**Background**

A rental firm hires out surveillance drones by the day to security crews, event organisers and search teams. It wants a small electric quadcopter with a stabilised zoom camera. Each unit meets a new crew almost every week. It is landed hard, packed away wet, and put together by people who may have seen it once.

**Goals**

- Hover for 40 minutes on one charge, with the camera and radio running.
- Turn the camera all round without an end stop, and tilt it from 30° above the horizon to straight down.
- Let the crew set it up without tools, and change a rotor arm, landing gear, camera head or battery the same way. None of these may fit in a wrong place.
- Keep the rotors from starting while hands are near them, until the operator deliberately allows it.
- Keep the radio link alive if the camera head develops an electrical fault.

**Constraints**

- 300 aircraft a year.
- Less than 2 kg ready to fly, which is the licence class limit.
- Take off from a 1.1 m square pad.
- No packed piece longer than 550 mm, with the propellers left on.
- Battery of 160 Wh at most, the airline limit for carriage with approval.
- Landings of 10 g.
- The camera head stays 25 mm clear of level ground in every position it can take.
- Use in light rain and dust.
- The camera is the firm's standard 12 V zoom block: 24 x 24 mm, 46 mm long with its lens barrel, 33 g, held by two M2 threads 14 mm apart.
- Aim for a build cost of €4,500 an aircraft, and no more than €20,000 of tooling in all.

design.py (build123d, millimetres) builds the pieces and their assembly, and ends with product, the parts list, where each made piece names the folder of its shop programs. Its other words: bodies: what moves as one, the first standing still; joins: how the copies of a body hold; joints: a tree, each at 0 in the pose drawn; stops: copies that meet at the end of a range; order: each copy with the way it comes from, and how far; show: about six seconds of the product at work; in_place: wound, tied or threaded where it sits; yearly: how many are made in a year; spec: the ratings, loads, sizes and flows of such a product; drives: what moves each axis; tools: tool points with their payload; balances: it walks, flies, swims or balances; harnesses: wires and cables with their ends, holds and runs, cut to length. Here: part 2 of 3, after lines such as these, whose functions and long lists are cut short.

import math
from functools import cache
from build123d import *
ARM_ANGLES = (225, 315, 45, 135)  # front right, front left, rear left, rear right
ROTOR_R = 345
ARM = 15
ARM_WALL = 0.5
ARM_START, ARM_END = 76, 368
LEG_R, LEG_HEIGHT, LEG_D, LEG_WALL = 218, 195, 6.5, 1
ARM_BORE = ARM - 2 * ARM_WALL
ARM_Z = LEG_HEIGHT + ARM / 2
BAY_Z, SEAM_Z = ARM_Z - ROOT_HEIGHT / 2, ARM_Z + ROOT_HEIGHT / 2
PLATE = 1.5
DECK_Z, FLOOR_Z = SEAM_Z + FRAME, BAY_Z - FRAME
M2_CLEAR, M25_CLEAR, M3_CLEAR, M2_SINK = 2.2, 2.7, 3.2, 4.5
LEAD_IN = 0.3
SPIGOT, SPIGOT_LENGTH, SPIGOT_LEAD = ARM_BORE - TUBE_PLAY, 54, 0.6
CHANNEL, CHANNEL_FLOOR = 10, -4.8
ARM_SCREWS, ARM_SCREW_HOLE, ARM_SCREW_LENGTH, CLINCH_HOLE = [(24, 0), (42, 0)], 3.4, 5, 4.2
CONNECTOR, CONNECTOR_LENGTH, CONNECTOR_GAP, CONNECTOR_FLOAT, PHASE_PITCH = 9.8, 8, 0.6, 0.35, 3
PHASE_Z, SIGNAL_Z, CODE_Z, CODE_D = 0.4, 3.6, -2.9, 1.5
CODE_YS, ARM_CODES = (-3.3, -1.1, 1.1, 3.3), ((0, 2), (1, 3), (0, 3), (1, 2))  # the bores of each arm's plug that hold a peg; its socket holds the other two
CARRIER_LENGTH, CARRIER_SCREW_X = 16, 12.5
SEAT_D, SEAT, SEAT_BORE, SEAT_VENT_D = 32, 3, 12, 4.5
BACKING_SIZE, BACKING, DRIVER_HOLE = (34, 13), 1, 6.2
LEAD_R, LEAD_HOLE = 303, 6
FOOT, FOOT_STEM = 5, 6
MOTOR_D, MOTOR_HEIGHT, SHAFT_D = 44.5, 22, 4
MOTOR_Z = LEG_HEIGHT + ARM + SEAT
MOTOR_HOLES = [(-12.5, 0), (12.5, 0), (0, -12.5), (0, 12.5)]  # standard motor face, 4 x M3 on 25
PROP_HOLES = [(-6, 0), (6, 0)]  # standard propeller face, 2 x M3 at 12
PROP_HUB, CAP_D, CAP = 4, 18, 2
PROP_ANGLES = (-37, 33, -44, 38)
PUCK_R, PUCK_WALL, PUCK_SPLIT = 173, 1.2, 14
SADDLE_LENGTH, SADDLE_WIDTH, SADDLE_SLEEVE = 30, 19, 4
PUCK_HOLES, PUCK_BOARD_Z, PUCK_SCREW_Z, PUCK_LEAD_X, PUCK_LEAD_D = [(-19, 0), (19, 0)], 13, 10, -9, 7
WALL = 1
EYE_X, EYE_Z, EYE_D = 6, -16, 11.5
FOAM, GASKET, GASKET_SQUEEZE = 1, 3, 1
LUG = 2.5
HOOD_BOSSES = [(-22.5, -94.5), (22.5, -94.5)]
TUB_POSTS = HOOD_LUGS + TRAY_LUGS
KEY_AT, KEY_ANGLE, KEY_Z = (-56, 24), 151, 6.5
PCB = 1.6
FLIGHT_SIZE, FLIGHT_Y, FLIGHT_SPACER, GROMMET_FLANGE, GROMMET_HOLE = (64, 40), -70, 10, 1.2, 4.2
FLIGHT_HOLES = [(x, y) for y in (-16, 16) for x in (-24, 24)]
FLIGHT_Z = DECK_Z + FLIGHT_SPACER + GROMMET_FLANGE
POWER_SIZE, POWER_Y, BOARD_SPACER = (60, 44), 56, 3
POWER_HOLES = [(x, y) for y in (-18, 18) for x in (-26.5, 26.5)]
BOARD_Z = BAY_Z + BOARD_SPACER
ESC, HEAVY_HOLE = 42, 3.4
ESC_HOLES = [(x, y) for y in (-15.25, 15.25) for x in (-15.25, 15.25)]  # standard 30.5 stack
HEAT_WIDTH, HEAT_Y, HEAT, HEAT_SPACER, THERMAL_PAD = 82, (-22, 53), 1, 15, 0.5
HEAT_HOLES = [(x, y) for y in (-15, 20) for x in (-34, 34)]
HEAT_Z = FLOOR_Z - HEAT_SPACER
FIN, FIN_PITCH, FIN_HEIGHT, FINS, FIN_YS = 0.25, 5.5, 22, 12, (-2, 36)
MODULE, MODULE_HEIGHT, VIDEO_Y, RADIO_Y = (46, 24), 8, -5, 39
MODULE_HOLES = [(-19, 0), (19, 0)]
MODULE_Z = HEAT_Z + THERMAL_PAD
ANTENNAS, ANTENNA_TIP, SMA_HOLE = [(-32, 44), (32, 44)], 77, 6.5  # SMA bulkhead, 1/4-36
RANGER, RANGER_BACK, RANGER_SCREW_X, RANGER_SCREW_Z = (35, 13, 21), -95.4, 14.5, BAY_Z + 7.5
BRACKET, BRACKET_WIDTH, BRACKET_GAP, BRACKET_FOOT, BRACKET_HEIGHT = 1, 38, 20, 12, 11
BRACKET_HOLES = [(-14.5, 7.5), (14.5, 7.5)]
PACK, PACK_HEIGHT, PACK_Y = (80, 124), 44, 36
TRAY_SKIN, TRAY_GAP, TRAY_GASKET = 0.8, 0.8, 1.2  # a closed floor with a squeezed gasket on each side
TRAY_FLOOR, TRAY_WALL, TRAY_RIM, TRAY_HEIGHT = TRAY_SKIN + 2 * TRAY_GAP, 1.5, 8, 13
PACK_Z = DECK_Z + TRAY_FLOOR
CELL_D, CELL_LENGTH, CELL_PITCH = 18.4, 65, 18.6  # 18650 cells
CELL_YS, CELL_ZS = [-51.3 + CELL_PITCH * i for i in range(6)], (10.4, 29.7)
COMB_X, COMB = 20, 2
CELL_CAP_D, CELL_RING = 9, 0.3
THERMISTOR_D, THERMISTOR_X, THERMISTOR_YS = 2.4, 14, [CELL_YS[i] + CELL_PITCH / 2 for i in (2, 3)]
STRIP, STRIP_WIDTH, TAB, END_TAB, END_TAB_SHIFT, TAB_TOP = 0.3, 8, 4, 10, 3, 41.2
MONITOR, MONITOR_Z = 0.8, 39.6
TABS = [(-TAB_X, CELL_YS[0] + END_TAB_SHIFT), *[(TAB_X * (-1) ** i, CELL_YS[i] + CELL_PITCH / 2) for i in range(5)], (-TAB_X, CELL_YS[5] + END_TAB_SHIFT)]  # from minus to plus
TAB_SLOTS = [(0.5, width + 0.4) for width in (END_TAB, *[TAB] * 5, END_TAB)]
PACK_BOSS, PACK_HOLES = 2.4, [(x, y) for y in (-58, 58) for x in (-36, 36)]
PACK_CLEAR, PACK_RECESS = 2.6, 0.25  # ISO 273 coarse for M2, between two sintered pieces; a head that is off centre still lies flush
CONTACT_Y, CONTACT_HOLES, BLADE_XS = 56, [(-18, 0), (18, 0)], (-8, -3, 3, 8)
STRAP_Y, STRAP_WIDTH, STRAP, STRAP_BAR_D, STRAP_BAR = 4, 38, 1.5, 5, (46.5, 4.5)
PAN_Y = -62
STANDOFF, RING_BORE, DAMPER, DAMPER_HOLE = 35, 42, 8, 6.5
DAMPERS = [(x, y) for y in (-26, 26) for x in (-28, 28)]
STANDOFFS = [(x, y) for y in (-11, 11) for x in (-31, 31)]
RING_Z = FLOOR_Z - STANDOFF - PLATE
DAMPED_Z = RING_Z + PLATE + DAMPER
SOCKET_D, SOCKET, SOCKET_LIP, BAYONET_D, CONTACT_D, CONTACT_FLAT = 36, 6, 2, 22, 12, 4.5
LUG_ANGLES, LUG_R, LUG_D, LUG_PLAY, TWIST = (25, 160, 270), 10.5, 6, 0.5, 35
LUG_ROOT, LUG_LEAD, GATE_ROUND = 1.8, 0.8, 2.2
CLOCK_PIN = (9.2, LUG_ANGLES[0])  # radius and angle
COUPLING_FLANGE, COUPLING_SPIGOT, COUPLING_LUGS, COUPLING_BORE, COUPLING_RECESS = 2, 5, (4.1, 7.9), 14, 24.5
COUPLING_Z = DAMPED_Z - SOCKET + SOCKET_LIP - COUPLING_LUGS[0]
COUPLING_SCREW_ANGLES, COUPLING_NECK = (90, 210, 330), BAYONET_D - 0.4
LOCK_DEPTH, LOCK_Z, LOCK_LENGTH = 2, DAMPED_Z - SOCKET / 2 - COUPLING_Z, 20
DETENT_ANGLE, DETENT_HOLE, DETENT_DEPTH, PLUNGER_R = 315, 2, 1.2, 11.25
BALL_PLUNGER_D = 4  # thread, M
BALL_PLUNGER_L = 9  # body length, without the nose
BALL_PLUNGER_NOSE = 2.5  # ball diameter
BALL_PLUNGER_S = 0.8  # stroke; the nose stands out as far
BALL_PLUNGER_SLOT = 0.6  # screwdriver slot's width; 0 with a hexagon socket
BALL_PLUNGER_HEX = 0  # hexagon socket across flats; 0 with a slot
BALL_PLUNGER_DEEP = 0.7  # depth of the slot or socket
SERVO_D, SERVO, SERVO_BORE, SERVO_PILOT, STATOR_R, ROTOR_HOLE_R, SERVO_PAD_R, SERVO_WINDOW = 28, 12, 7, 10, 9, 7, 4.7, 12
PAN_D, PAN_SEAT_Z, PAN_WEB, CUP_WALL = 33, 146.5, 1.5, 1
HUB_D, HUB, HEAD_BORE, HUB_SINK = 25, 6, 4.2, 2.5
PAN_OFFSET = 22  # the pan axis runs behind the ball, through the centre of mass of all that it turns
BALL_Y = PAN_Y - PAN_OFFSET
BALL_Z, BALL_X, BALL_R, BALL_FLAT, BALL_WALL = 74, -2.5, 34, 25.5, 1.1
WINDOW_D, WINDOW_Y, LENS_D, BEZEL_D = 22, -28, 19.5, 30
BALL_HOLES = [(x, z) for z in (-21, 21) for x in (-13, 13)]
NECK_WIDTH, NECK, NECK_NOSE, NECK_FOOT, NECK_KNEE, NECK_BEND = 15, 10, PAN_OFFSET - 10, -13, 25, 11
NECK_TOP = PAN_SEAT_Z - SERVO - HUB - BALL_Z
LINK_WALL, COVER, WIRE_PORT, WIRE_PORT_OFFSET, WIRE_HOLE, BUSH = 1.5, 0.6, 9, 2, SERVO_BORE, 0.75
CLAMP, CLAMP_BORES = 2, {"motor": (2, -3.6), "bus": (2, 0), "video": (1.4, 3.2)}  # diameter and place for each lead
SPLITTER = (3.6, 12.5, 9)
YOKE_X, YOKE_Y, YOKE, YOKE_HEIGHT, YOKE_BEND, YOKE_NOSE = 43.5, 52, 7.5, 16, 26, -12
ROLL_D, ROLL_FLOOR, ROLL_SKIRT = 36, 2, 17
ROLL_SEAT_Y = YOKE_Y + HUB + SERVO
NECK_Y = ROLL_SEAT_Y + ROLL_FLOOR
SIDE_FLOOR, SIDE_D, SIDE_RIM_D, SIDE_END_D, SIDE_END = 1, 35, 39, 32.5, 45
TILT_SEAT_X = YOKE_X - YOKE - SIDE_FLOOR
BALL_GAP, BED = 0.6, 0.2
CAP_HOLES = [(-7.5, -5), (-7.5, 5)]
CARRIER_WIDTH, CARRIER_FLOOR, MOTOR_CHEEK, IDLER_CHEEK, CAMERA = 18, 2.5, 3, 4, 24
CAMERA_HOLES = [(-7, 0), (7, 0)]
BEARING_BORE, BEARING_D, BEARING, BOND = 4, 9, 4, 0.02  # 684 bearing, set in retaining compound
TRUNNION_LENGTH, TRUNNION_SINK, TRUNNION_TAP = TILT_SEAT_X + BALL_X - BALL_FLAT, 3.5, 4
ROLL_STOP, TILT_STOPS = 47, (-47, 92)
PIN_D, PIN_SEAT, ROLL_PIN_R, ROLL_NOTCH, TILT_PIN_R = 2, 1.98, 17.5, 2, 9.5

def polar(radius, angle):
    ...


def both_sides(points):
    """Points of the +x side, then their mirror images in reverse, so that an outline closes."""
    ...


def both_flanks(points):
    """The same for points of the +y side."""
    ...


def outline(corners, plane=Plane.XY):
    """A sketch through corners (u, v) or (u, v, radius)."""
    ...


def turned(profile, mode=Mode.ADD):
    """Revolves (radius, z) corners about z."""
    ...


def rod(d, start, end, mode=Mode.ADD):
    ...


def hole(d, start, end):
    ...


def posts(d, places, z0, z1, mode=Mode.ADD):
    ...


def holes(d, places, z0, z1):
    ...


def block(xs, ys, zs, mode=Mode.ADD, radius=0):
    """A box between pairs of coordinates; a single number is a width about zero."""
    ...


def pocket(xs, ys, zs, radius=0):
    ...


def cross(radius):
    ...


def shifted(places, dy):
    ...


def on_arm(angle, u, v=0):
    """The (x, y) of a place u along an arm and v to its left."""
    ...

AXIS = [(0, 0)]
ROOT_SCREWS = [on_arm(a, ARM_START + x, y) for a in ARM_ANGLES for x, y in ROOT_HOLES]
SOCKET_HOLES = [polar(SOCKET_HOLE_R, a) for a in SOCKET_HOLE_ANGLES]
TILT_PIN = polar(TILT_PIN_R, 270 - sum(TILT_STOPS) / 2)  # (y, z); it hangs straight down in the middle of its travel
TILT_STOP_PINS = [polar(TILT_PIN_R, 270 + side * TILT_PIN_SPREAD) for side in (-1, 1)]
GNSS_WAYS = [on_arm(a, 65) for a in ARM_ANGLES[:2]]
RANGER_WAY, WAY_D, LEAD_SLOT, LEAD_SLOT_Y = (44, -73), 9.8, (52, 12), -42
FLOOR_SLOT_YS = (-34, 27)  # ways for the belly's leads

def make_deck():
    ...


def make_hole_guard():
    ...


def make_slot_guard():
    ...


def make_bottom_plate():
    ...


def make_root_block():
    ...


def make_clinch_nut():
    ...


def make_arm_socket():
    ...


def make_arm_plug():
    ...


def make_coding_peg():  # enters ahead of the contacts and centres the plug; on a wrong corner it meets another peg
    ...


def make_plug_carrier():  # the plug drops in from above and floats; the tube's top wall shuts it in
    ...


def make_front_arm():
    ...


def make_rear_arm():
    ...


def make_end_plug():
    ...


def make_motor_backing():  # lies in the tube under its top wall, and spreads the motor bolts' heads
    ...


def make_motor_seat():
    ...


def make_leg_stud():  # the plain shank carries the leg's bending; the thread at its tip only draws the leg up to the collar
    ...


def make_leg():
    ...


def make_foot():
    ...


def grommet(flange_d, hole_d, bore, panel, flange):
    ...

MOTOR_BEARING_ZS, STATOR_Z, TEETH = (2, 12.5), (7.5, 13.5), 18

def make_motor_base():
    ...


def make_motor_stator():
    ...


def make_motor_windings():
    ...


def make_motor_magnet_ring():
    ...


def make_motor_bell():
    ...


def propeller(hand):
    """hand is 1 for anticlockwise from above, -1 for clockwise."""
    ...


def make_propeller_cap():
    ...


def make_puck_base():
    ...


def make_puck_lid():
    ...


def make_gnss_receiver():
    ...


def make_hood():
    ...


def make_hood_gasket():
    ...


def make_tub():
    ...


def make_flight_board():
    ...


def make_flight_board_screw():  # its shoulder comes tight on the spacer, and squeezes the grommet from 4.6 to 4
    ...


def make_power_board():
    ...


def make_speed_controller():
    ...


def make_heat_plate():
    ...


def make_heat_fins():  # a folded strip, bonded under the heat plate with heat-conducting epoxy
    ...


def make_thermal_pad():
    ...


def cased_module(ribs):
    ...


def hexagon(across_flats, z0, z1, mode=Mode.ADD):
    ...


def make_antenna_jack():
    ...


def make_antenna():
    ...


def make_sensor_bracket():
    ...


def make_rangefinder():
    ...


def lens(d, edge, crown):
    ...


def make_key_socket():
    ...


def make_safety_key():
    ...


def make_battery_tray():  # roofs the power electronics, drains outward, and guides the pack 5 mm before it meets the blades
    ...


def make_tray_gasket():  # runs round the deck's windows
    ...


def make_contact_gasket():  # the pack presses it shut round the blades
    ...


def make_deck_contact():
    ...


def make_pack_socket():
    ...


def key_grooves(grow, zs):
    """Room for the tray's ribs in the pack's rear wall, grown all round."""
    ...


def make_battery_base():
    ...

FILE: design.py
def make_battery_case():
    with BuildPart() as case:
        block(*PACK, (WALL, PACK_HEIGHT), radius=4)
        chamfer(case.faces().sort_by(Axis.Z)[-1].edges(), 3.5)
        with BuildPart(mode=Mode.SUBTRACT) as room:
            block(PACK[0] - 2 * WALL, PACK[1] - 2 * WALL, (WALL, PACK_HEIGHT - WALL), radius=3)
            chamfer(room.faces().sort_by(Axis.Z)[-1].edges(), 2.9)
            holes(6, PACK_HOLES, PACK_BOSS, 9)
            key_grooves(WALL, (0, TRAY_HEIGHT + 1 + WALL))
            holes(4, [(x, y) for x in (-COMB_X, COMB_X) for y in (-47, 22)], MONITOR_Z + MONITOR, PACK_HEIGHT)  # press the board on its pad
        holes(3, PACK_HOLES, PACK_BOSS, 7)
        key_grooves(0, (0, TRAY_HEIGHT + 1))
    return case.part


def make_cell_comb():
    with BuildPart() as comb:
        block((CELL_YS[0] - 9, CELL_YS[-1] + 9), (CELL_ZS[0] + 5, CELL_ZS[1] - 5), (0, COMB))
        holes(CELL_D, [(y, z) for y in CELL_YS for z in CELL_ZS], 0, COMB)
    return comb.part


def make_cell():  # flat top; the rim round the plus cap is the minus pole, and takes an insulating ring
    r, rim = CELL_D / 2, CELL_LENGTH - CELL_RING
    with BuildPart() as cell:
        turned([(0, 0), (r - 0.4, 0), (r, 0.5), (r, rim - 0.5), (r - 0.4, rim), (CELL_CAP_D / 2, rim), (CELL_CAP_D / 2, CELL_LENGTH), (0, CELL_LENGTH)])
    return cell.part


STRIP_ZS = (CELL_ZS[0] - STRIP_WIDTH / 2, CELL_ZS[1] + STRIP_WIDTH / 2)


def make_bridge_strip():  # lies flat; its y is the height in the pack
    half, (low, high) = (CELL_PITCH + STRIP_WIDTH) / 2, STRIP_ZS
    with BuildPart() as strip:
        extrude(outline(both_sides([(half, low, 1), (half, high, 1), (TAB / 2, high), (TAB / 2, TAB_TOP, 0.5)])), STRIP, dir=(0, 0, 1))
        pocket(CELL_PITCH - STRIP_WIDTH, (low + STRIP_WIDTH, high - STRIP_WIDTH), (0, STRIP), 2)
    return strip.part


def make_end_strip():  # carries the whole pack's current into the board
    half, edge, (low, high) = END_TAB / 2, -END_TAB_SHIFT - STRIP_WIDTH / 2, STRIP_ZS
    with BuildPart() as strip:
        extrude(outline([(edge, low, 1), (half, low, 1), (half, TAB_TOP, 0.5), (-half, TAB_TOP, 0.5), (-half, high + 2), (edge, high, 1)]), STRIP, dir=(0, 0, 1))
    return strip.part


def make_cell_pad():
    with BuildPart() as pad:
        block(58, (-55, 46), (0, FOAM), radius=2)
        pocket(10, (THERMISTOR_YS[0] - 4, THERMISTOR_YS[1] + 4), (0, FOAM), 2)  # way for the thermistors' leads
    return pad.part


def make_thermistor():  # bonded into the valley between two cells
    with BuildPart() as bead:
        turned([(0, 0), (THERMISTOR_D / 2, 0), (THERMISTOR_D / 2, 6, 1), (0, 6)])
    return bead.part


def make_monitor_board():
    with BuildPart() as board:
        extrude(outline(both_sides([(31.5, -57), (31.5, -55, 0.5), (35, -55, 1), (35, 52, 1), (22, 52, 1), (22, 59.5, 1)])), MONITOR, dir=(0, 0, 1))
        with BuildSketch():
            for place, (width, length) in zip(TABS, TAB_SLOTS):
                with Locations(place):
                    SlotOverall(length, width, rotation=90)
        extrude(amount=MONITOR, mode=Mode.SUBTRACT)
        holes(HEAVY_HOLE, [(x, CONTACT_Y) for x in BLADE_XS[::3]], 0, MONITOR)
    return board.part


def make_battery_strap():  # one end is sewn round its bar; the other is drawn back over the pack and opens
    (x, z), r, side = STRAP_BAR, STRAP_BAR_D / 2, PACK[0] / 2
    inner = [(x + r, z), (side, PACK_HEIGHT - 3.5), (side - 3.5, PACK_HEIGHT)]
    outer = [(x + r + STRAP, z), (side + STRAP, PACK_HEIGHT - 2, 5), (side - 4, PACK_HEIGHT + 2 * STRAP, 6)]  # doubled on top, where hooks meet loops
    with BuildPart() as strap:
        with BuildSketch(Plane.XZ):
            add(outline([*both_sides(outer), *reversed(both_sides(inner))]))
            with Locations((-x, z), (x, z)):
                Circle(r + STRAP)
                Circle(r, mode=Mode.SUBTRACT)
        extrude(amount=STRAP_WIDTH / 2, both=True)
        with BuildSketch(Plane((side + 2, 0, PACK_HEIGHT - 10), x_dir=(0, 1, 0), z_dir=(5, 0, 1))):  # buckle
            RectangleRounded(STRAP_WIDTH + 5, 12, 3)
            RectangleRounded(STRAP_WIDTH - 1, 6, 1, mode=Mode.SUBTRACT)
        extrude(amount=3)
    return strap.part


# ---------------------------------------------------------------- gimbal mount and coupling
def make_mount_ring():
    x, y = DAMPERS[-1]
    with BuildPart() as ring:
        extrude(outline(both_flanks([(-x - 6.5, y + 6.5, 6), (2.5 - x, y + 6.5, 5), (9.5 - x, y, 8), (x - 9.5, y, 8), (x - 2.5, y + 6.5, 5), (x + 6.5, y + 6.5, 6)])), PLATE, dir=(0, 0, 1))
        holes(RING_BORE, AXIS, 0, PLATE)
        holes(DAMPER_HOLE, DAMPERS, 0, PLATE)
        holes(M3_CLEAR, STANDOFFS, 0, PLATE)
    return ring.part


def contact_outline(play):
    """A flat clocks the contact block in the damper plate."""
    with BuildSketch() as sketch:
        Circle(CONTACT_D / 2 - play)
        split(bisect_by=Plane.XZ.offset(play - CONTACT_FLAT))
        fillet(sketch.vertices().group_by(Axis.Y)[-1], 1.7 - play)
    return sketch.sketch


def make_damper_plate():
    with BuildPart() as plate:
        with BuildSketch() as sketch:
            Circle(SOCKET_D / 2 + 5)
            for place in DAMPERS[:2]:
                SlotCenterPoint((0, 0), place, 14)
            fillet([v for v in sketch.vertices() if Vector(v).length < SOCKET_D / 2 + 6], 6)
        extrude(amount=PLATE)
        extrude(contact_outline(0), PLATE, mode=Mode.SUBTRACT)
        holes(DAMPER_HOLE, DAMPERS, 0, PLATE)
        holes(M2_CLEAR, SOCKET_HOLES, 0, PLATE)
    return plate.part


def make_damper():
    neck, half = DAMPER_HOLE / 2, DAMPER / 2
    upper = [(1.8, half - 1.2), (1.8, half + PLATE + 2.5), (4.8, half + PLATE + 2.5, 1), (4.8, half + PLATE), (neck, half + PLATE), (neck, half), (4.5, half)]
    with BuildPart() as damper:
        turned([(3.8, 0, 1), *upper, (6.2, 0, 5), *[(c[0], -c[1], *c[2:]) for c in reversed(upper)]])
    return damper.part


def bayonet_opening(sweep):
    """The bore with a way for each lug, from its gate on through sweep degrees; the corners clear the lugs' roots."""
    width = LUG_D + LUG_PLAY
    with BuildSketch() as opening:
        for angle in LUG_ANGLES:
            if sweep:
                SlotArc(Edge.make_circle(LUG_R, start_angle=angle - TWIST, end_angle=angle - TWIST + sweep), width)
            else:
                with Locations(polar(LUG_R, angle - TWIST)):
                    Circle(width / 2)
        Circle(BAYONET_D / 2)
        fillet([v for v in opening.vertices() if abs(Vector(v).length - BAYONET_D / 2) < 0.01], GATE_ROUND)
    return opening.sketch


def make_coupling_socket():  # each lug passes a gate in the lip, and runs along a track to its stop
    with BuildPart() as socket:
        posts(SOCKET_D, AXIS, 0, SOCKET)
        extrude(bayonet_opening(0), SOCKET_LIP, dir=(0, 0, 1), mode=Mode.SUBTRACT)
        extrude(Pos(0, 0, SOCKET_LIP) * bayonet_opening(TWIST), SOCKET, dir=(0, 0, 1), mode=Mode.SUBTRACT)
        holes(2, SOCKET_HOLES, 0, SOCKET)
        hole(3, (0, 0, SOCKET / 2), (0, SOCKET_D, SOCKET / 2))
        hole(4, (0, 0, SOCKET / 2), (*polar(SOCKET_D, DETENT_ANGLE), SOCKET / 2))
    return socket.part


def make_ball_plunger_body():
    r = BALL_PLUNGER_NOSE / 2
    lip = 0.12 * r
    mouth = math.sqrt(r * r - max(0, r - BALL_PLUNGER_S - lip) ** 2) + 0.02
    with BuildPart() as body:
        with Locations((0, 0, -BALL_PLUNGER_L / 2)):
            Cylinder(BALL_PLUNGER_D / 2, BALL_PLUNGER_L)
        chamfer(body.edges().filter_by(GeomType.CIRCLE), 0.08 * BALL_PLUNGER_D)
        with Locations((0, 0, -lip / 2)):
            Cylinder(mouth, lip, mode=Mode.SUBTRACT)  # rolled in, keeps the ball
        with Locations((0, 0, -lip - 0.3 * BALL_PLUNGER_L)):
            Cylinder(r + 0.05, 0.6 * BALL_PLUNGER_L, mode=Mode.SUBTRACT)  # room for the spring
        if BALL_PLUNGER_SLOT:
            with Locations((0, 0, BALL_PLUNGER_DEEP / 2 - BALL_PLUNGER_L)):
                Box(2 * BALL_PLUNGER_D, BALL_PLUNGER_SLOT, BALL_PLUNGER_DEEP, mode=Mode.SUBTRACT)
        else:
            with BuildSketch(Plane.XY.offset(-BALL_PLUNGER_L)):
                RegularPolygon(BALL_PLUNGER_HEX / 2, 6, major_radius=False)
            extrude(amount=BALL_PLUNGER_DEEP, mode=Mode.SUBTRACT)
    return body.part


def make_ball_plunger_ball():
    with BuildPart() as ball:
        with Locations((0, 0, BALL_PLUNGER_S - BALL_PLUNGER_NOSE / 2)):
            Sphere(BALL_PLUNGER_NOSE / 2)
    return ball.part


def coupling_profile():
    head_d, neck, spigot = 2 * LUG_R + LUG_D + 0.5, COUPLING_NECK / 2, PAN_D / 2 - CUP_WALL - 0.05
    return [(COUPLING_BORE / 2, 0), (COUPLING_RECESS / 2, 0), (COUPLING_RECESS / 2, -COUPLING_SPIGOT), (spigot - LEAD_IN, -COUPLING_SPIGOT), (spigot, LEAD_IN - COUPLING_SPIGOT),
            (spigot, 0), (PAN_D / 2, 0), (PAN_D / 2, COUPLING_FLANGE), (neck, COUPLING_FLANGE), (neck, COUPLING_LUGS[0]), (head_d / 2, COUPLING_LUGS[0]),
            (head_d / 2, COUPLING_LUGS[1]), (COUPLING_BORE / 2, COUPLING_LUGS[1])]


def lug_outline():
    with BuildSketch() as sketch:
        Circle(BAYONET_D / 2 - 0.05)
        with Locations(*[polar(LUG_R, a) for a in LUG_ANGLES]):
            Circle(LUG_D / 2)
        fillet([v for v in sketch.vertices() if abs(Vector(v).length - BAYONET_D / 2) < 0.1 and abs(v.Y) > 0.01], LUG_ROOT)
    return sketch.sketch


def make_coupling_plug():  # unevenly spaced lugs let it in one way only
    with BuildPart() as plug:
        turned(coupling_profile())
        with BuildSketch(Plane.XY.offset(COUPLING_LUGS[0])):
            Circle(PAN_D / 2)
            add(lug_outline(), mode=Mode.SUBTRACT)
        extrude(amount=SOCKET, mode=Mode.SUBTRACT)
        chamfer(plug.faces().sort_by(Axis.Z)[-1].outer_wire().edges(), LUG_LEAD)  # finds the gates, and lifts the plunger's ball
        for angle in COUPLING_SCREW_ANGLES:
            hole(2, (0, 0, -COUPLING_SPIGOT / 2), (*polar(PAN_D, angle), -COUPLING_SPIGOT / 2))
        floor, r = BAYONET_D / 2 - LOCK_DEPTH, M3_CLEAR / 2  # the thumb screw enters here, so the pan motor can't untwist the plug
        seat = outline([(0, floor - 0.6 * r), (r, floor), (r, BAYONET_D), (0, BAYONET_D)], Plane.XY.offset(LOCK_Z))
        revolve(seat, Axis((0, 0, LOCK_Z), (0, 1, 0)), mode=Mode.SUBTRACT)
        hole(DETENT_HOLE, (*polar(BAYONET_D / 2 - DETENT_DEPTH, DETENT_ANGLE), LOCK_Z), (*polar(BAYONET_D, DETENT_ANGLE), LOCK_Z))
        holes(PIN_SEAT, [polar(*CLOCK_PIN)], 0, COUPLING_LUGS[1])
    return plug.part


def thumb_screw(length):  # DIN 653 M3
    with BuildPart() as thumb:
        turned([(0, -length), (1.15, -length), (1.5, 0.35 - length), (1.5, 0), (6, 0), (6, 2.5), (0, 2.5)])
        holes(0.8, [polar(6.1, a) for a in range(0, 360, 15)], 0, 2.5)
    return thumb.part


def make_payload_contact():
    with BuildPart() as contact:
        extrude(contact_outline(0.05), PLATE)
        posts(CONTACT_D + 3, AXIS, PLATE, PLATE + 1)
        posts(1, [polar(4, a) for a in range(0, 360, 60)], -1, 0)
    return contact.part


def make_gimbal_controller():
    with BuildPart() as board:
        posts(COUPLING_RECESS - 0.5, AXIS, -1, 0)
        posts(COUPLING_BORE - 0.2, AXIS, 0, DAMPED_Z - 1 - COUPLING_Z)  # carries the contact pads
        block(6, (-10, -4), (-2, -1))
        holes(PIN_D + 0.1, [polar(*CLOCK_PIN)], -1, 0)  # a pin clocks the pads to the lugs
    return board.part


# ---------------------------------------------------------------- gimbal joints
def make_gimbal_stator():  # with bearings, encoder and driver
    bore, r = SERVO_BORE / 2, SERVO_D / 2
    with BuildPart() as stator:
        turned([(bore, 0), (r - LEAD_IN, 0), (r, LEAD_IN), (r, 4), (6, 4), (6, 8), (bore, 8)])
        with Locations((0, 0, 6.2)), PolarLocations(8.5, 12):
            Box(6, 2.6, 3)
        holes(2, cross(STATOR_R), 0, 3.6)
    return stator.part


def make_gimbal_rotor():
    bore, r, pilot = SERVO_BORE / 2, SERVO_D / 2, SERVO_PILOT / 2 - 0.02
    with BuildPart() as rotor:
        turned([(bore, 8), (r - 2, 8), (r - 2, 4.4), (r, 4.4), (r, SERVO - LEAD_IN), (r - LEAD_IN, SERVO), (pilot, SERVO), (pilot, SERVO + 0.5), (pilot - LEAD_IN, SERVO + 0.8), (bore, SERVO + 0.8)])
        holes(2, cross(ROTOR_HOLE_R), SERVO - 3.6, SERVO)
    return rotor.part


def make_slip_ring_body():
    with BuildPart() as body:
        block(2 * STATOR_R + 5, 7, (0, 1), radius=2.5)
        posts(6.5, AXIS, -9, 0)
        holes(4.1, AXIS, -9, -8)
        holes(5.1, AXIS, -8, -1)
        holes(M2_CLEAR, cross(STATOR_R)[:2], 0, 1)
    return body.part


def make_slip_ring_rotor():
    with BuildPart() as rotor:
        turned([(0, -12), (2, -12), (2, -8), (2.5, -8), (2.5, -1.1), (0, -1.1)])
    return rotor.part


def make_pan_housing():
    r, bore, low, high = PAN_D / 2, PAN_D / 2 - CUP_WALL, -SERVO - 0.5, COUPLING_Z - PAN_SEAT_Z
    with BuildPart() as housing:
        turned([(SERVO_WINDOW / 2, 0), (bore, 0), (bore, low), (r - 0.5, low), (r, low + 0.5), (r, high), (bore + LEAD_IN, high), (bore, high - LEAD_IN), (bore, PAN_WEB), (SERVO_WINDOW / 2, PAN_WEB)])
        holes(M2_CLEAR, cross(STATOR_R), 0, PAN_WEB)
        for angle in COUPLING_SCREW_ANGLES:
            hole(M2_CLEAR, (0, 0, high - COUPLING_SPIGOT / 2), (*polar(PAN_D, angle), high - COUPLING_SPIGOT / 2))
    return housing.part


def make_gimbal_hub():
    r, bore = HUB_D / 2, SERVO_BORE / 2
    with BuildPart() as hub:
        turned([(bore, 0), (r - 0.8, 0), (r, 0.8), (r, HUB), (SERVO_PILOT / 2, HUB), (SERVO_PILOT / 2, HUB - 1), (bore, HUB - 1)])
        holes(M2_CLEAR, cross(ROTOR_HOLE_R), 0, HUB)
        holes(HEAD_BORE, cross(ROTOR_HOLE_R)[:2], 0, HUB_SINK)
    return hub.part


def cup(floor_d, rim_d, floor, depth, window):
    turned([(window / 2, -floor), (floor_d / 2 - LEAD_IN, -floor), (floor_d / 2, LEAD_IN - floor), (rim_d / 2, depth), (rim_d / 2 - CUP_WALL, depth), (floor_d / 2 - CUP_WALL, 0), (window / 2, 0)])


def roll_notch_end(side, radius):
    """The place at that radius where the roll pin's flank ends its travel."""
    return on_arm(180 + side * ROLL_STOP, radius, side * PIN_D / 2)


def make_roll_housing():
    with BuildPart() as housing:
        cup(ROLL_D, ROLL_D, ROLL_FLOOR, ROLL_SKIRT, SERVO_WINDOW)
        notch = [roll_notch_end(side, radius) for side, radius in ((1, 10), (1, ROLL_D), (-1, ROLL_D), (-1, 10))]
        extrude(outline(notch, Plane.XY.offset(ROLL_SKIRT)), ROLL_NOTCH, dir=(0, 0, -1), mode=Mode.SUBTRACT)
        holes(M2_CLEAR, cross(STATOR_R)[2:], -ROLL_FLOOR, 0)
        with Locations(*[Plane((x, y, -ROLL_FLOOR), z_dir=(0, 0, -1)) for x, y in cross(STATOR_R)[:2]]):
            CounterSinkHole(M2_CLEAR / 2, M2_SINK / 2, ROLL_FLOOR, 90)
    return housing.part


def make_tilt_housing():
    with BuildPart() as housing:
        cup(SIDE_D, SIDE_RIM_D, SIDE_FLOOR, SERVO - BALL_GAP, SERVO_WINDOW)
        holes(M2_CLEAR, cross(STATOR_R)[2:], -SIDE_FLOOR, 0)
    return housing.part


def make_idler_housing():
    with BuildPart() as housing:
        cup(SIDE_D, SIDE_RIM_D, SIDE_FLOOR, TRUNNION_LENGTH - BALL_GAP, M25_CLEAR)
        holes(M2_CLEAR, [(-z, y) for y, z in TILT_STOP_PINS], -SIDE_FLOOR, 0)
    return housing.part


def make_trunnion():
    r, shoulder, end = (BEARING_BORE - BOND) / 2, TRUNNION_LENGTH - 0.3, TRUNNION_LENGTH + BEARING  # the bearing finds its own place along the journal
    with BuildPart() as trunnion:
        turned([(0, 0), (4.5, 0), (4.5, shoulder - 0.5), (2.7, shoulder - 0.5), (2.7, shoulder), (r, shoulder), (r, end - LEAD_IN), (r - LEAD_IN, end), (0, end)])
        holes(2.5, AXIS, 0, TRUNNION_TAP)
    return trunnion.part


# ---------------------------------------------------------------- gimbal links
def crank(half, nose, foot, end):
    """(y, z) corners of a band along the pan arm: back from under the hub, down at 45 degrees, then upright behind the roll housing."""
    z, y, knee = NECK_TOP - NECK / 2, NECK_Y + NECK / 2, half * math.tan(math.radians(22.5))
    elbow = y - (z - NECK_KNEE)
    return [(nose, z + half, end), (nose, z - half, end), (elbow - knee, z - half, NECK_BEND - half), (y - half, NECK_KNEE - knee, NECK_BEND - half),
            (y - half, foot, end), (y + half, foot, end), (y + half, NECK_KNEE + knee, NECK_BEND + half), (elbow + knee, z + half, NECK_BEND + half)]


NECK_OUTLINE = crank(NECK / 2, NECK_NOSE, NECK_FOOT, 0.6)
NECK_DUCT = crank(NECK / 2 - LINK_WALL, PAN_OFFSET - 3.8, -3.8, 2.2)


def make_pan_arm():
    with BuildPart() as arm:
        extrude(outline(NECK_OUTLINE, Plane.YZ.offset(-NECK_WIDTH / 2)), NECK_WIDTH - COVER, dir=(1, 0, 0))
        extrude(outline(NECK_DUCT, Plane.YZ.offset(LINK_WALL - NECK_WIDTH / 2)), NECK_WIDTH, dir=(1, 0, 0), mode=Mode.SUBTRACT)
        hole(WIRE_HOLE, (0, PAN_OFFSET, NECK_TOP), (0, PAN_OFFSET, NECK_TOP - NECK / 2))
        hole(WIRE_PORT, (0, NECK_Y, WIRE_PORT_OFFSET), (0, NECK_Y + NECK / 2, WIRE_PORT_OFFSET))
        for side in (-1, 1):
            y, z = PAN_OFFSET + side * ROTOR_HOLE_R, side * STATOR_R
            hole(M2_CLEAR, (0, y, NECK_TOP), (0, y, NECK_TOP - NECK))
            hole(HEAD_BORE, (0, y, NECK_TOP - LINK_WALL), (0, y, NECK_TOP - NECK))
            hole(M2_CLEAR, (0, NECK_Y, z), (0, NECK_Y + NECK, z))
            hole(HEAD_BORE, (0, NECK_Y + LINK_WALL, z), (0, NECK_Y + NECK, z))
    return arm.part


def make_pan_arm_cover():
    with BuildPart() as cover:
        extrude(outline(NECK_OUTLINE), COVER, dir=(0, 0, 1))
    return cover.part


def yoke_band(inset, nose, start, end):
    """(x, y) corners of one half of the yoke, from its nose to x = start, inset from both faces."""
    outer, inner = inset, YOKE - inset
    return [(start, YOKE_Y - inner, *end), (YOKE_X - inner, YOKE_Y - inner, YOKE_BEND - inner), (YOKE_X - inner, nose, *end),
            (YOKE_X - outer, nose, *end), (YOKE_X - outer, YOKE_Y - outer, YOKE_BEND - outer), (start, YOKE_Y - outer, *end)]


YOKE_OUTLINE = both_sides(yoke_band(0, YOKE_NOSE, 0, ())[1:-1])
YOKE_DUCTS = [yoke_band(LINK_WALL, -4, -3.8, (2.2,)), [(-c[0], *c[1:]) for c in yoke_band(LINK_WALL, 13, 11, (2.2,))]]  # cable way and lightening
YOKE_DUCT_DEPTH = YOKE_HEIGHT - LINK_WALL


def make_yoke():
    low, inside = -YOKE_HEIGHT / 2, YOKE_X - YOKE
    with BuildPart() as yoke:
        extrude(outline(YOKE_OUTLINE), YOKE_HEIGHT / 2, both=True)
        for duct in YOKE_DUCTS:
            extrude(outline(duct, Plane.XY.offset(low)), YOKE_DUCT_DEPTH, dir=(0, 0, 1), mode=Mode.SUBTRACT)
        hole(WIRE_HOLE, (0, YOKE_Y, 0), (0, YOKE_Y - YOKE / 2, 0))
        hole(WIRE_PORT, (inside, WIRE_PORT_OFFSET, 0), (YOKE_X, WIRE_PORT_OFFSET, 0))
        hole(M25_CLEAR, (-inside, 0, 0), (-YOKE_X, 0, 0))
        hole(5, (TRUNNION_SINK - YOKE_X, 0, 0), (-YOKE_X, 0, 0))
        hole(PIN_SEAT, (-ROLL_PIN_R, YOKE_Y, 0), (-ROLL_PIN_R, YOKE_Y - YOKE - 1, 0))
        for y, z in TILT_STOP_PINS:
            hole(PIN_SEAT, (-inside, y, z), (-YOKE_X, y, z))
        for side in (-1, 1):
            x, y = side * ROTOR_HOLE_R, side * STATOR_R
            hole(M2_CLEAR, (x, YOKE_Y, 0), (x, YOKE_Y - YOKE, 0))
            hole(HEAD_BORE, (x, YOKE_Y - LINK_WALL, 0), (x, YOKE_Y - YOKE, 0))
            hole(M2_CLEAR, (inside, y, 0), (YOKE_X, y, 0))
            hole(HEAD_BORE, (inside + LINK_WALL, y, 0), (YOKE_X, y, 0))
            for y, z in CAP_HOLES:
                hole(2, (side * inside, y, z), (side * YOKE_X, y, z))
    return yoke.part


def make_yoke_cover():
    with BuildPart() as cover:
        extrude(outline(YOKE_OUTLINE), COVER, dir=(0, 0, 1))
    return cover.part


def wire_bush(hole_d, length):
    with BuildPart() as bush:
        posts(hole_d - 0.1, AXIS, 0, length)
        holes(hole_d - 2 * BUSH, AXIS, 0, length)
    return bush.part


def make_hub_bush():  # guards the wires, and centres the link on its hub
    return wire_bush(WIRE_HOLE, HUB - 1 + LINK_WALL)


def make_port_bush():
    return wire_bush(WIRE_PORT, LINK_WALL)


def duct_clamp(width, depth):
    """A soft block that fills a duct; the wires are pressed in through its slit, from +y."""
    with BuildPart() as clamp:
        block(width, depth, (0, CLAMP), radius=0.5)
        for d, y in CLAMP_BORES.values():
            holes(d, [(0, y)], 0, CLAMP)
        pocket(1, (CLAMP_BORES["motor"][1], depth), (0, CLAMP))
    return clamp.part


def make_pan_arm_clamp():
    return duct_clamp(NECK - 2 * LINK_WALL, NECK_WIDTH - COVER - LINK_WALL)


def make_yoke_clamp():
    return duct_clamp(YOKE - 2 * LINK_WALL, YOKE_DUCT_DEPTH)


def make_bus_splitter():  # one socket faces -z, and two face +z
    thick, wide, long = SPLITTER
    with BuildPart() as splitter:
        block(thick, wide, long, radius=0.4)
    return splitter.part


def make_side_cap():  # z points outward, y to the rear
    top = SIDE_END - YOKE_X + YOKE
    with BuildPart() as cap:
        turned([(0, YOKE), (SIDE_END_D / 2 - 1, YOKE), (SIDE_D / 2 - CUP_WALL, 0.2), (SIDE_D / 2, 0.2), (SIDE_END_D / 2, top, 1), (0, top)])
        pocket(YOKE_HEIGHT + 2 * COVER + 0.3, (0, SIDE_D), (0, YOKE))
        with Locations(*[(z, y, top) for y, z in CAP_HOLES]):
            CounterSinkHole(M2_CLEAR / 2, M2_SINK / 2, 2, 90)
    return cap.part


def make_camera_carrier():
    floor, half = -CAMERA / 2, CARRIER_WIDTH / 2
    with BuildPart() as carrier:
        block(2 * BALL_FLAT, CARRIER_WIDTH, (floor - CARRIER_FLOOR, half))
        pocket((IDLER_CHEEK - BALL_FLAT, BALL_FLAT - MOTOR_CHEEK), CARRIER_WIDTH, (floor, half))
        hole(SERVO_PILOT, (0, 0, 0), (BALL_FLAT, 0, 0))
        hole(BEARING_D + BOND, (0, 0, 0), (-BALL_FLAT, 0, 0))  # the motor's bearings place the ball along its axis
        for angle in range(45, 360, 90):
            hole(M2_CLEAR, (0, *polar(ROTOR_HOLE_R, angle)), (BALL_FLAT, *polar(ROTOR_HOLE_R, angle)))
            hole(M3_CLEAR, (0, *polar(ROTOR_HOLE_R, angle)), (-BALL_FLAT, *polar(ROTOR_HOLE_R, angle)))  # for the driver
        holes(2.4, CAMERA_HOLES, floor - CARRIER_FLOOR, floor)
        hole(PIN_SEAT, (0, *TILT_PIN), (-BALL_FLAT, *TILT_PIN))
    return carrier.part


def ball_form(inset):
    with BuildPart() as ball:
        Sphere(BALL_R - inset, rotation=(0, 90, 0))
        Box(2 * (BALL_FLAT - inset), 3 * BALL_R, 3 * BALL_R, mode=Mode.INTERSECT)
    return ball.part


@cache
def ball_shell():
    with BuildPart() as shell:
        add(ball_form(0))
        with BuildPart(mode=Mode.SUBTRACT):
            add(ball_form(BALL_WALL))
            for x, z in BALL_HOLES:
                hole(6.4, (x, -BALL_R, z), (x, BALL_R, z))
            hole(BEZEL_D + 2, (0, -BALL_R, 0), (0, WINDOW_Y + 1, 0))
        for side in (-1, 1):  # the halves close round the carrier's cheeks, bedded in sealant
            pocket((side * 20, side * BALL_R), CARRIER_WIDTH + 2 * BED, (-CAMERA / 2 - CARRIER_FLOOR - BED, CARRIER_WIDTH / 2 + BED))
    return shell.part

def make_ball_front():
    rim = -math.sqrt(BALL_R**2 - BEZEL_D**2 / 4)
    with BuildPart() as front:
        add(ball_shell())
        split(bisect_by=Plane.XZ)
        revolve(outline([(0, -BALL_R - 1), (BEZEL_D / 2 + 1, -BALL_R - 1), (BEZEL_D / 2 + 1, rim - 0.3), (BEZEL_D / 2 - 2, rim - 0.3), (LENS_D / 2, WINDOW_Y - 1), (LENS_D / 2, WINDOW_Y),
                         (WINDOW_D / 2 + 0.2, WINDOW_Y), (WINDOW_D / 2 + 0.2, WINDOW_Y + 2), (0, WINDOW_Y + 2)]), Axis.Y, mode=Mode.SUBTRACT)
        for x in (IDLER_CHEEK - BALL_FLAT + BED, BALL_FLAT - MOTOR_CHEEK - BED - 1.5):  # keys that place it between the cheeks
            block((x, x + 1.5), (-12, -6), 5)
            block((x + 0.75, math.copysign(BALL_FLAT - 0.5, x)), (-12, -CARRIER_WIDTH / 2 - BED), 5)
        for x, z in BALL_HOLES:
            hole(1.7, (x, 0, z), (x, -8.5, z))
    return front.part


def make_ball_rear():
    with BuildPart() as rear:
        add(ball_shell())
        split(bisect_by=Plane.XZ, keep=Keep.BOTTOM)
        for x, z in BALL_HOLES:
            hole(2.5, (x, 0, z), (x, BALL_R, z))
            hole(4.6, (x, 2, z), (x, BALL_R, z))
    return rear.part


def make_camera_block():
    with BuildPart() as camera:
        block(CAMERA, (-8, 20), CAMERA, radius=1.5)
        rod(21, (0, -8, 0), (0, -26, 0))
        hole(18, (0, -26, 0), (0, -23, 0))
        block((0, 17), (14, 20), 10)  # sensor board with its socket
        holes(2, CAMERA_HOLES, -CAMERA / 2, 4.5 - CAMERA / 2)
    return camera.part


# ---------------------------------------------------------------- standard parts
HEADS = {"ISO7380 M2.5": (4.7, 1.4, 1.5), "ISO7380 M3": (5.7, 1.65, 2), "ISO4762 M2": (3.8, 2, 1.5), "ISO4762 M2.5": (4.5, 2.5, 2),
         "ISO10642 M2": (4.48, 0, 1.3), "ISO7045 M2": (4, 1.6, 0), "TAPPING 2.2": (4.2, 1.8, 0)}  # head across, head high, hexagon socket


@cache
def screw(name):
    kind, length = name.split("x")
    (head, high, key), length, r = HEADS[kind], float(length), float(kind.split()[1].lstrip("M")) / 2
    point = (0.2, 1.75) if kind.startswith("TAPPING") else (0.76 * r, 0.24 * r)
    if kind.startswith("ISO10642"):
        top = [(r, r - head / 2), (head / 2, 0)]
    elif kind.startswith("ISO4762"):
        top = [(r, 0), (head / 2, 0), (head / 2, high, 0.2)]
    else:
        top = [(r, 0), (head / 2, 0), (head / 2, high, 0.8 * high)]
    with BuildPart() as part:
        turned([(0, -length), (point[0], -length), (r, point[1] - length), *top, (0, high)])
        with BuildSketch(Plane.XY.offset(high)):
            if key:
                RegularPolygon(key / 2, 6, major_radius=False)
            else:
                Rectangle(2.2, 0.5)
                Rectangle(0.5, 2.2)
        extrude(amount=-0.9, mode=Mode.SUBTRACT)
    return part.part


@cache
def nut(d, across_flats, height, collar=0):
    with BuildPart() as part:
        hexagon(across_flats, 0, height)
        posts(across_flats - 0.6, AXIS, 0, height + collar)
        holes(d, AXIS, 0, height + collar)
    return part.part


@cache
def sleeve(d, bore, z0, z1):
    with BuildPart() as part:
        posts(d, AXIS, z0, z1)
        if bore:
            holes(bore, AXIS, z0, z1)
    return part.part


@cache
def dowel(length):
    r = PIN_D / 2
    with BuildPart() as part:
        turned([(0, 0), (r - 0.1, 0), (r, 0.35), (r, length - 0.35), (r - 0.1, length), (0, length)])
    return part.part


# ---------------------------------------------------------------- places
def at(origin, z=(0, 0, 1), x=None):
    return Plane(origin, x_dir=x, z_dir=z).location


def up(places, z):
    return [Pos(x, y, z) for x, y in places]


def down(places, z):
    return [Pos(x, y, z) * Rot(180, 0, 0) for x, y in places]


def within(frames, *places):
    return [frame * place for frame in frames for place in places]


def copies(piece, places):
    return [place * piece for place in places]


ARMS = [Rot(0, 0, a) * Pos(0, 0, ARM_Z) for a in ARM_ANGLES]
ROOTS = within(ARMS, Pos(ARM_START, 0, 0))
JOINTS = within(ROOTS, Pos(SPIGOT_LENGTH, 0, 0))
PLUGS = within(JOINTS, Pos(CONNECTOR_GAP, 0, 0))
PEGS = [place * at((0, y, CODE_Z), (way, 0, 0)) for plug, joint, code in zip(PLUGS, JOINTS, ARM_CODES) for place, way in ((plug, -1), (joint, 1))
        for k, y in enumerate(CODE_YS) if (k in code) == (way < 0)]
LEGS = within(ARMS, Pos(LEG_R, 0, -ARM / 2))
PUCKS = within(ARMS[:2], Pos(PUCK_R, 0, 0))
MOTORS = within(ARMS, Pos(ROTOR_R, 0, MOTOR_Z - ARM_Z))
ROTORS = [Pos(*polar(ROTOR_R, a), MOTOR_Z) * Rot(0, 0, b) for a, b in zip(ARM_ANGLES, PROP_ANGLES)]
PROPS = within(ROTORS, Pos(0, 0, MOTOR_HEIGHT))
FLIGHT_POSTS, POWER_POSTS = shifted(FLIGHT_HOLES, FLIGHT_Y), shifted(POWER_HOLES, POWER_Y)
BATTERY = Pos(0, PACK_Y, PACK_Z)
CELLS = [BATTERY * at((-(-1) ** i * CELL_LENGTH / 2, y, z), ((-1) ** i, 0, 0)) for z in CELL_ZS for i, y in enumerate(CELL_YS)]
STRIPS = [BATTERY * at((x - STRIP / 2, y, 0), (1, 0, 0), (0, 1, 0)) for x, y in TABS]
MOUNT = Pos(0, PAN_Y, 0)
DETENT = MOUNT * at((*polar(PLUNGER_R, DETENT_ANGLE), DAMPED_Z - SOCKET / 2), (*polar(-1, DETENT_ANGLE), 0))
CENTRE = Pos(0, BALL_Y, BALL_Z)
BALL = CENTRE * Pos(BALL_X, 0, 0)
PAN = MOUNT * at((0, 0, PAN_SEAT_Z), (0, 0, -1), (-1, 0, 0))
ROLL = CENTRE * at((0, ROLL_SEAT_Y, 0), (0, -1, 0), (1, 0, 0))
TILT = CENTRE * at((TILT_SEAT_X, 0, 0), (-1, 0, 0), (0, 0, 1))
IDLER = CENTRE * at((-TILT_SEAT_X, 0, 0), (1, 0, 0), (0, 0, -1))
NECK_CLAMPS = [CENTRE * at(((LINK_WALL - COVER) / 2, PAN_OFFSET + 18, NECK_TOP - NECK / 2), (0, 1, 0), (0, 0, 1)), CENTRE * at(((LINK_WALL - COVER) / 2, NECK_Y + NECK / 2, 20), (0, 0, -1), (0, 1, 0))]
YOKE_CLAMPS = [CENTRE * at((15, YOKE_Y - YOKE / 2, -LINK_WALL / 2), (1, 0, 0), (0, -1, 0)), CENTRE * at((YOKE_X - YOKE / 2, 14, -LINK_WALL / 2), (0, -1, 0), (-1, 0, 0))]
NECK_DROP = (NECK_TOP - NECK / 2 - NECK_KNEE) / 2
SPLITTERS = [CENTRE * at(((SPLITTER[1] - NECK_WIDTH) / 2 + LINK_WALL, NECK_Y + NECK / 2 - NECK_DROP, NECK_KNEE + NECK_DROP), (0, 1, -1), (0, 1, 1)) * Pos((SPLITTER[0] - NECK) / 2 + LINK_WALL, 0, -3),
             CENTRE * Pos(YOKE_X - YOKE_BEND, YOKE_Y - YOKE_BEND) * Rot(0, 0, 5) * at((YOKE_BEND - 4.15, 0, (YOKE_HEIGHT - SPLITTER[1]) / 2 - LINK_WALL), (0, -1, 0), (-1, 0, 0))]
STOP_PINS = within([CENTRE], at((-ROLL_PIN_R, YOKE_Y - YOKE, 0), (0, 1, 0)), at((BALL_X - BALL_FLAT + IDLER_CHEEK, *TILT_PIN), (-1, 0, 0)))  # each is pressed in flush
SIDE_CAPS = [CENTRE * at((side * (YOKE_X - YOKE), 0, 0), (side, 0, 0), (0, 0, -side)) for side in (-1, 1)]

# Each use of a screw: its standard size and its places. Machine screws without a lock nut carry a nylon locking patch.
SCREWS = {
    "Floor screw": ("ISO7380 M2.5x6", down(ROOT_SCREWS, FLOOR_Z)),
    "Deck screw": ("ISO7380 M2.5x6", up(ROOT_SCREWS, DECK_Z)),
    "Plug carrier screw": ("TAPPING 2.2x4.5", within(PLUGS, *down([(CARRIER_SCREW_X, 0)], -ARM / 2))),
    "Motor bolt": ("ISO7380 M3x8", within(MOTORS, *down(MOTOR_HOLES[:2], -SEAT - ARM_WALL - BACKING))),
    "Motor screw": ("ISO7380 M3x6", within(MOTORS, *down(MOTOR_HOLES[2:], -SEAT))),
    "Propeller screw": ("ISO7380 M3x10", within(PROPS, *up(PROP_HOLES, PROP_HUB + CAP))),
    "Leg screw": ("ISO7380 M3x6", within(LEGS, Pos(0, 0, ARM))),
    "Saddle screw": ("ISO7380 M2.5x22", [puck * at((0, side * SADDLE_WIDTH / 2, 0), (0, side, 0)) for puck, side in zip(PUCKS, (1, -1))]),
    "Puck screw": ("TAPPING 2.2x9.5", within(PUCKS, *down(PUCK_HOLES, PUCK_SCREW_Z))),
    "Hood screw": ("ISO7380 M2.5x6", down(HOOD_BOSSES, SEAM_Z)),
    "Tub screw": ("ISO7380 M2.5x8", up(TUB_POSTS, DECK_Z + LUG)),
    "Flight spacer screw": ("ISO7380 M2.5x6", down(FLIGHT_POSTS, SEAM_Z)),
    "Power board screw": ("ISO7380 M2.5x10", up(POWER_POSTS, BOARD_Z + PCB)),
    "Stack screw": ("ISO7380 M3x10", up(ESC_HOLES, BOARD_Z + PCB)),
    "Heat spacer screw": ("ISO7380 M2.5x6", up(HEAT_HOLES, BAY_Z)),
    "Heat plate screw": ("ISO7380 M2.5x6", down(HEAT_HOLES, HEAT_Z - HEAT)),
    "Module screw": ("ISO7380 M2.5x6", down(shifted(MODULE_HOLES, VIDEO_Y) + shifted(MODULE_HOLES, RADIO_Y), HEAT_Z - HEAT)),
    "Bracket screw": ("ISO7380 M2.5x6", up(shifted(BRACKET_HOLES, RANGER_BACK), BAY_Z + BRACKET)),
    "Rangefinder screw": ("ISO4762 M2x5", [at((x, RANGER_BACK + BRACKET, RANGER_SCREW_Z), (0, 1, 0)) for x in (-RANGER_SCREW_X, RANGER_SCREW_X)]),
    "Contact screw": ("ISO7380 M2.5x6", up(shifted(CONTACT_HOLES, PACK_Y + CONTACT_Y), DECK_Z)),
    "Battery screw": ("ISO10642 M2x6", within([BATTERY], *down(PACK_HOLES, PACK_RECESS))),
    "Standoff screw": ("ISO7380 M3x6", up(shifted(STANDOFFS, PAN_Y), BAY_Z)),
    "Ring screw": ("ISO7380 M3x6", down(shifted(STANDOFFS, PAN_Y), RING_Z)),
    "Socket screw": ("ISO4762 M2x6", up(shifted(SOCKET_HOLES, PAN_Y), DAMPED_Z + PLATE)),
    "Coupling screw": ("ISO7045 M2x4", [MOUNT * at((*polar(PAN_D / 2, a), COUPLING_Z - COUPLING_SPIGOT / 2), (*polar(1, a), 0)) for a in COUPLING_SCREW_ANGLES]),
    "Pan motor screw": ("ISO4762 M2x4", within([PAN], *down(cross(STATOR_R)[2:], -PAN_WEB))),
    "Slip ring screw": ("ISO4762 M2x5", within([PAN], *down(cross(STATOR_R)[:2], -PAN_WEB - 1))),
    "Hub screw": ("ISO4762 M2x6", within([PAN, ROLL * Rot(0, 0, 90)], *up(cross(ROTOR_HOLE_R)[:2], SERVO + HUB - HUB_SINK))),
    "Pan arm screw": ("ISO4762 M2x10", within([PAN], *up(cross(ROTOR_HOLE_R)[2:], SERVO + HUB + LINK_WALL))),
    "Roll housing screw": ("ISO10642 M2x5", within([ROLL], *down(cross(STATOR_R)[:2], -ROLL_FLOOR))),
    "Roll motor screw": ("ISO4762 M2x6", within([ROLL], *down(cross(STATOR_R)[2:], -ROLL_FLOOR - LINK_WALL))),
    "Yoke screw": ("ISO4762 M2x10", within([ROLL], *up(cross(ROTOR_HOLE_R)[:2], SERVO + HUB + LINK_WALL))),
    "Tilt motor screw": ("ISO4762 M2x5", within([TILT], *down(cross(STATOR_R)[2:], -SIDE_FLOOR - LINK_WALL))),
    "Carrier screw": ("ISO4762 M2x6", within([TILT * Rot(0, 0, 45)], *up(cross(ROTOR_HOLE_R), SERVO + MOTOR_CHEEK))),
    "Trunnion screw": ("ISO4762 M2.5x8", within([IDLER], *down(AXIS, TRUNNION_SINK - YOKE - SIDE_FLOOR))),
    "Cap screw": ("ISO10642 M2x6", within(SIDE_CAPS, *up([(z, y) for y, z in CAP_HOLES], SIDE_END - YOKE_X + YOKE))),
    "Camera screw": ("ISO4762 M2x6", within([BALL], *down(CAMERA_HOLES, -CAMERA / 2 - CARRIER_FLOOR))),
    "Shell screw": ("TAPPING 2.2x9.5", [BALL * at((x, 2, z), (0, 1, 0)) for x, z in BALL_HOLES]),
}


def screws(use):
    size, places = SCREWS[use]
    return copies(screw(size), places)


if __name__ == "__main__":
    assembly = Compound(children=[
        Pos(0, 0, FLOOR_Z) * make_bottom_plate(),  # Bottom plate-1
        Pos(0, 0, SEAM_Z) * make_deck(),  # Deck-1
        *copies(make_hole_guard(), up([*GNSS_WAYS, RANGER_WAY], SEAM_Z)),  # Hole guard
        *copies(make_slot_guard(), [Pos(0, LEAD_SLOT_Y, SEAM_Z), *[Pos(0, y, FLOOR_Z) for y in FLOOR_SLOT_YS]]),  # Slot guard
        *copies(make_root_block(), ROOTS),  # Root block
        *copies(make_clinch_nut(), within(ROOTS, *up(ARM_SCREWS, CHANNEL_FLOOR))),  # Clinch nut
        *copies(thumb_screw(ARM_SCREW_LENGTH), within(ROOTS, *down(ARM_SCREWS, -ARM / 2))),  # Arm screw
        *copies(make_arm_socket(), JOINTS),  # Arm socket
        *copies(make_arm_plug(), PLUGS),  # Arm plug
        *copies(make_coding_peg(), PEGS),  # Coding peg
        *copies(make_plug_carrier(), PLUGS),  # Plug carrier
        *copies(make_front_arm(), ROOTS[:2]),  # Front arm
        *copies(make_rear_arm(), ROOTS[2:]),  # Rear arm
        *copies(make_end_plug(), within(ARMS, Pos(ARM_END, 0, 0))),  # End plug
        *copies(grommet(8.5, LEAD_HOLE, 3.5, ARM_WALL, 1), within(ARMS, Pos(LEAD_R, 0, ARM_BORE / 2))),  # Lead grommet
        *copies(make_leg_stud(), LEGS),  # Leg stud
        *copies(make_leg(), within(LEGS, Pos(0, 0, FOOT - LEG_HEIGHT))),  # Leg
        *copies(make_foot(), within(LEGS, Pos(0, 0, -LEG_HEIGHT))),  # Foot
        *copies(make_motor_backing(), within(MOTORS, Pos(0, 0, -SEAT - ARM_WALL - BACKING))),  # Motor backing
        *copies(make_motor_seat(), within(MOTORS, Pos(0, 0, -SEAT))),  # Motor seat
        *copies(make_motor_base(), MOTORS),  # Motor base
        *copies(make_motor_stator(), MOTORS),  # Motor stator
        *copies(make_motor_windings(), MOTORS),  # Motor windings
        *copies(sleeve(BEARING_D, BEARING_BORE + 0.04, 0, BEARING), within(MOTORS, *[Pos(0, 0, z) for z in MOTOR_BEARING_ZS])),  # Motor bearing
        *copies(make_motor_bell(), ROTORS),  # Motor bell
        *copies(make_motor_magnet_ring(), ROTORS),  # Motor magnet ring
        *copies(sleeve(7, 3.2, 1.4, 1.95), ROTORS),  # Motor circlip
        *copies(propeller(1), PROPS[::2]),  # Anticlockwise propeller
        *copies(propeller(-1), PROPS[1::2]),  # Clockwise propeller
        *copies(make_propeller_cap(), within(PROPS, Pos(0, 0, PROP_HUB))),  # Propeller cap
        *copies(sleeve(SADDLE_SLEEVE, M25_CLEAR, -ARM / 2, ARM / 2), within(PUCKS, Rot(90, 0, 0))),  # Saddle sleeve
        *copies(make_puck_base(), PUCKS),  # Puck base
        *copies(make_puck_lid(), PUCKS),  # Puck lid
        *copies(make_gnss_receiver(), within(PUCKS, Pos(0, 0, PUCK_BOARD_Z))),  # Satellite receiver
        *copies(nut(2.5, 5, 2, 0.75), [puck * at((0, side * SADDLE_WIDTH / 2, 0), (0, side, 0)) for puck, side in zip(PUCKS, (-1, 1))]),  # Saddle nut
        Pos(0, 0, SEAM_Z) * make_hood(),  # Hood-1
        Pos(0, 0, DECK_Z) * make_hood_gasket(),  # Hood gasket-1
        *copies(sleeve(3.5, 2.5, -4, 0), down(HOOD_BOSSES, DECK_Z)),  # Hood insert
        Pos(0, 0, SEAM_Z) * make_tub(),  # Tub-1
        *copies(sleeve(3.5, 2.5, -4, 0), up(TUB_POSTS, SEAM_Z)),  # Tub insert
        Pos(0, FLIGHT_Y, FLIGHT_Z) * make_flight_board(),  # Flight board-1
        *copies(sleeve(5, 2.5, 0, FLIGHT_SPACER), up(FLIGHT_POSTS, DECK_Z)),  # Flight spacer
        *copies(grommet(6.5, GROMMET_HOLE, 3, PCB, GROMMET_FLANGE), up(FLIGHT_POSTS, FLIGHT_Z)),  # Flight grommet
        *copies(make_flight_board_screw(), up(FLIGHT_POSTS, DECK_Z + FLIGHT_SPACER)),  # Flight board screw
        Pos(0, POWER_Y, BOARD_Z) * make_power_board(),  # Power board-1
        *copies(sleeve(5, M25_CLEAR, 0, BOARD_SPACER), up(POWER_POSTS, BAY_Z)),  # Power spacer
        *copies(nut(2.5, 5, 2, 0.75), down(POWER_POSTS, FLOOR_Z)),  # Power board nut
        Pos(0, 0, BOARD_Z) * make_speed_controller(),  # Speed controller-1
        *copies(sleeve(6, M3_CLEAR, 0, BOARD_SPACER), up(ESC_HOLES, BAY_Z)),  # Stack spacer
        *copies(nut(3, 5.5, 2.4, 1.6), down(ESC_HOLES, FLOOR_Z)),  # Stack nut
        Pos(0, 0, HEAT_Z - HEAT) * make_heat_plate(),  # Heat plate-1
        Pos(-(FINS - 1) * FIN_PITCH / 2, FIN_YS[0], HEAT_Z - HEAT - FIN_HEIGHT) * make_heat_fins(),  # Heat fins-1
        *copies(sleeve(5, 2.5, 0, HEAT_SPACER), up(HEAT_HOLES, HEAT_Z)),  # Heat spacer
        *copies(make_thermal_pad(), up([(0, VIDEO_Y), (0, RADIO_Y)], HEAT_Z)),  # Thermal pad
        Pos(0, VIDEO_Y, MODULE_Z) * cased_module(7),  # Video encoder-1
        Pos(0, RADIO_Y, MODULE_Z) * cased_module(4),  # Radio-1
        *copies(make_antenna_jack(), up(ANTENNAS, HEAT_Z)),  # Antenna jack
        *copies(nut(6.35, 8, 2), down(ANTENNAS, HEAT_Z - HEAT)),  # Jack nut
        *copies(make_antenna(), up(ANTENNAS, HEAT_Z - 4)),  # Antenna
        Pos(0, RANGER_BACK, BAY_Z) * make_sensor_bracket(),  # Sensor bracket-1
        *copies(nut(2.5, 5, 2, 0.75), down(shifted(BRACKET_HOLES, RANGER_BACK), FLOOR_Z)),  # Bracket nut
        Pos(0, RANGER_BACK, SEAM_Z + EYE_Z) * make_rangefinder(),  # Rangefinder-1
        *copies(lens(9, 0.8, 2.4), [at((x, RANGER_BACK - RANGER[1] + 2.5, SEAM_Z + EYE_Z), (0, -1, 0)) for x in (-EYE_X, EYE_X)]),  # Rangefinder lens
        Pos(*KEY_AT, DECK_Z) * Rot(0, 0, KEY_ANGLE) * make_key_socket(),  # Key socket-1
        Pos(*KEY_AT, SEAM_Z - 2) * nut(6, 8, 2),  # Key nut-1
        Pos(*KEY_AT, DECK_Z + KEY_Z) * Rot(0, 0, KEY_ANGLE) * make_safety_key(),  # Safety key-1
        BATTERY * make_battery_tray(),  # Battery tray-1
        BATTERY * Pos(0, 0, -TRAY_FLOOR) * make_tray_gasket(),  # Tray gasket-1
        BATTERY * Pos(0, CONTACT_Y, -TRAY_GAP) * make_contact_gasket(),  # Contact gasket-1
        Pos(0, PACK_Y + CONTACT_Y, SEAM_Z) * make_deck_contact(),  # Deck contact-1
        BATTERY * make_battery_base(),  # Battery base-1
        BATTERY * make_battery_case(),  # Battery case-1
        *copies(sleeve(3, 2, -3, 0), within([BATTERY], *down(PACK_HOLES, PACK_BOSS))),  # Battery insert
        BATTERY * Pos(0, CONTACT_Y, WALL) * make_pack_socket(),  # Pack socket-1
        *copies(make_cell(), CELLS),  # Cell
        *copies(sleeve(CELL_D - 0.8, CELL_CAP_D + 1, CELL_LENGTH - CELL_RING, CELL_LENGTH), CELLS),  # Cell ring
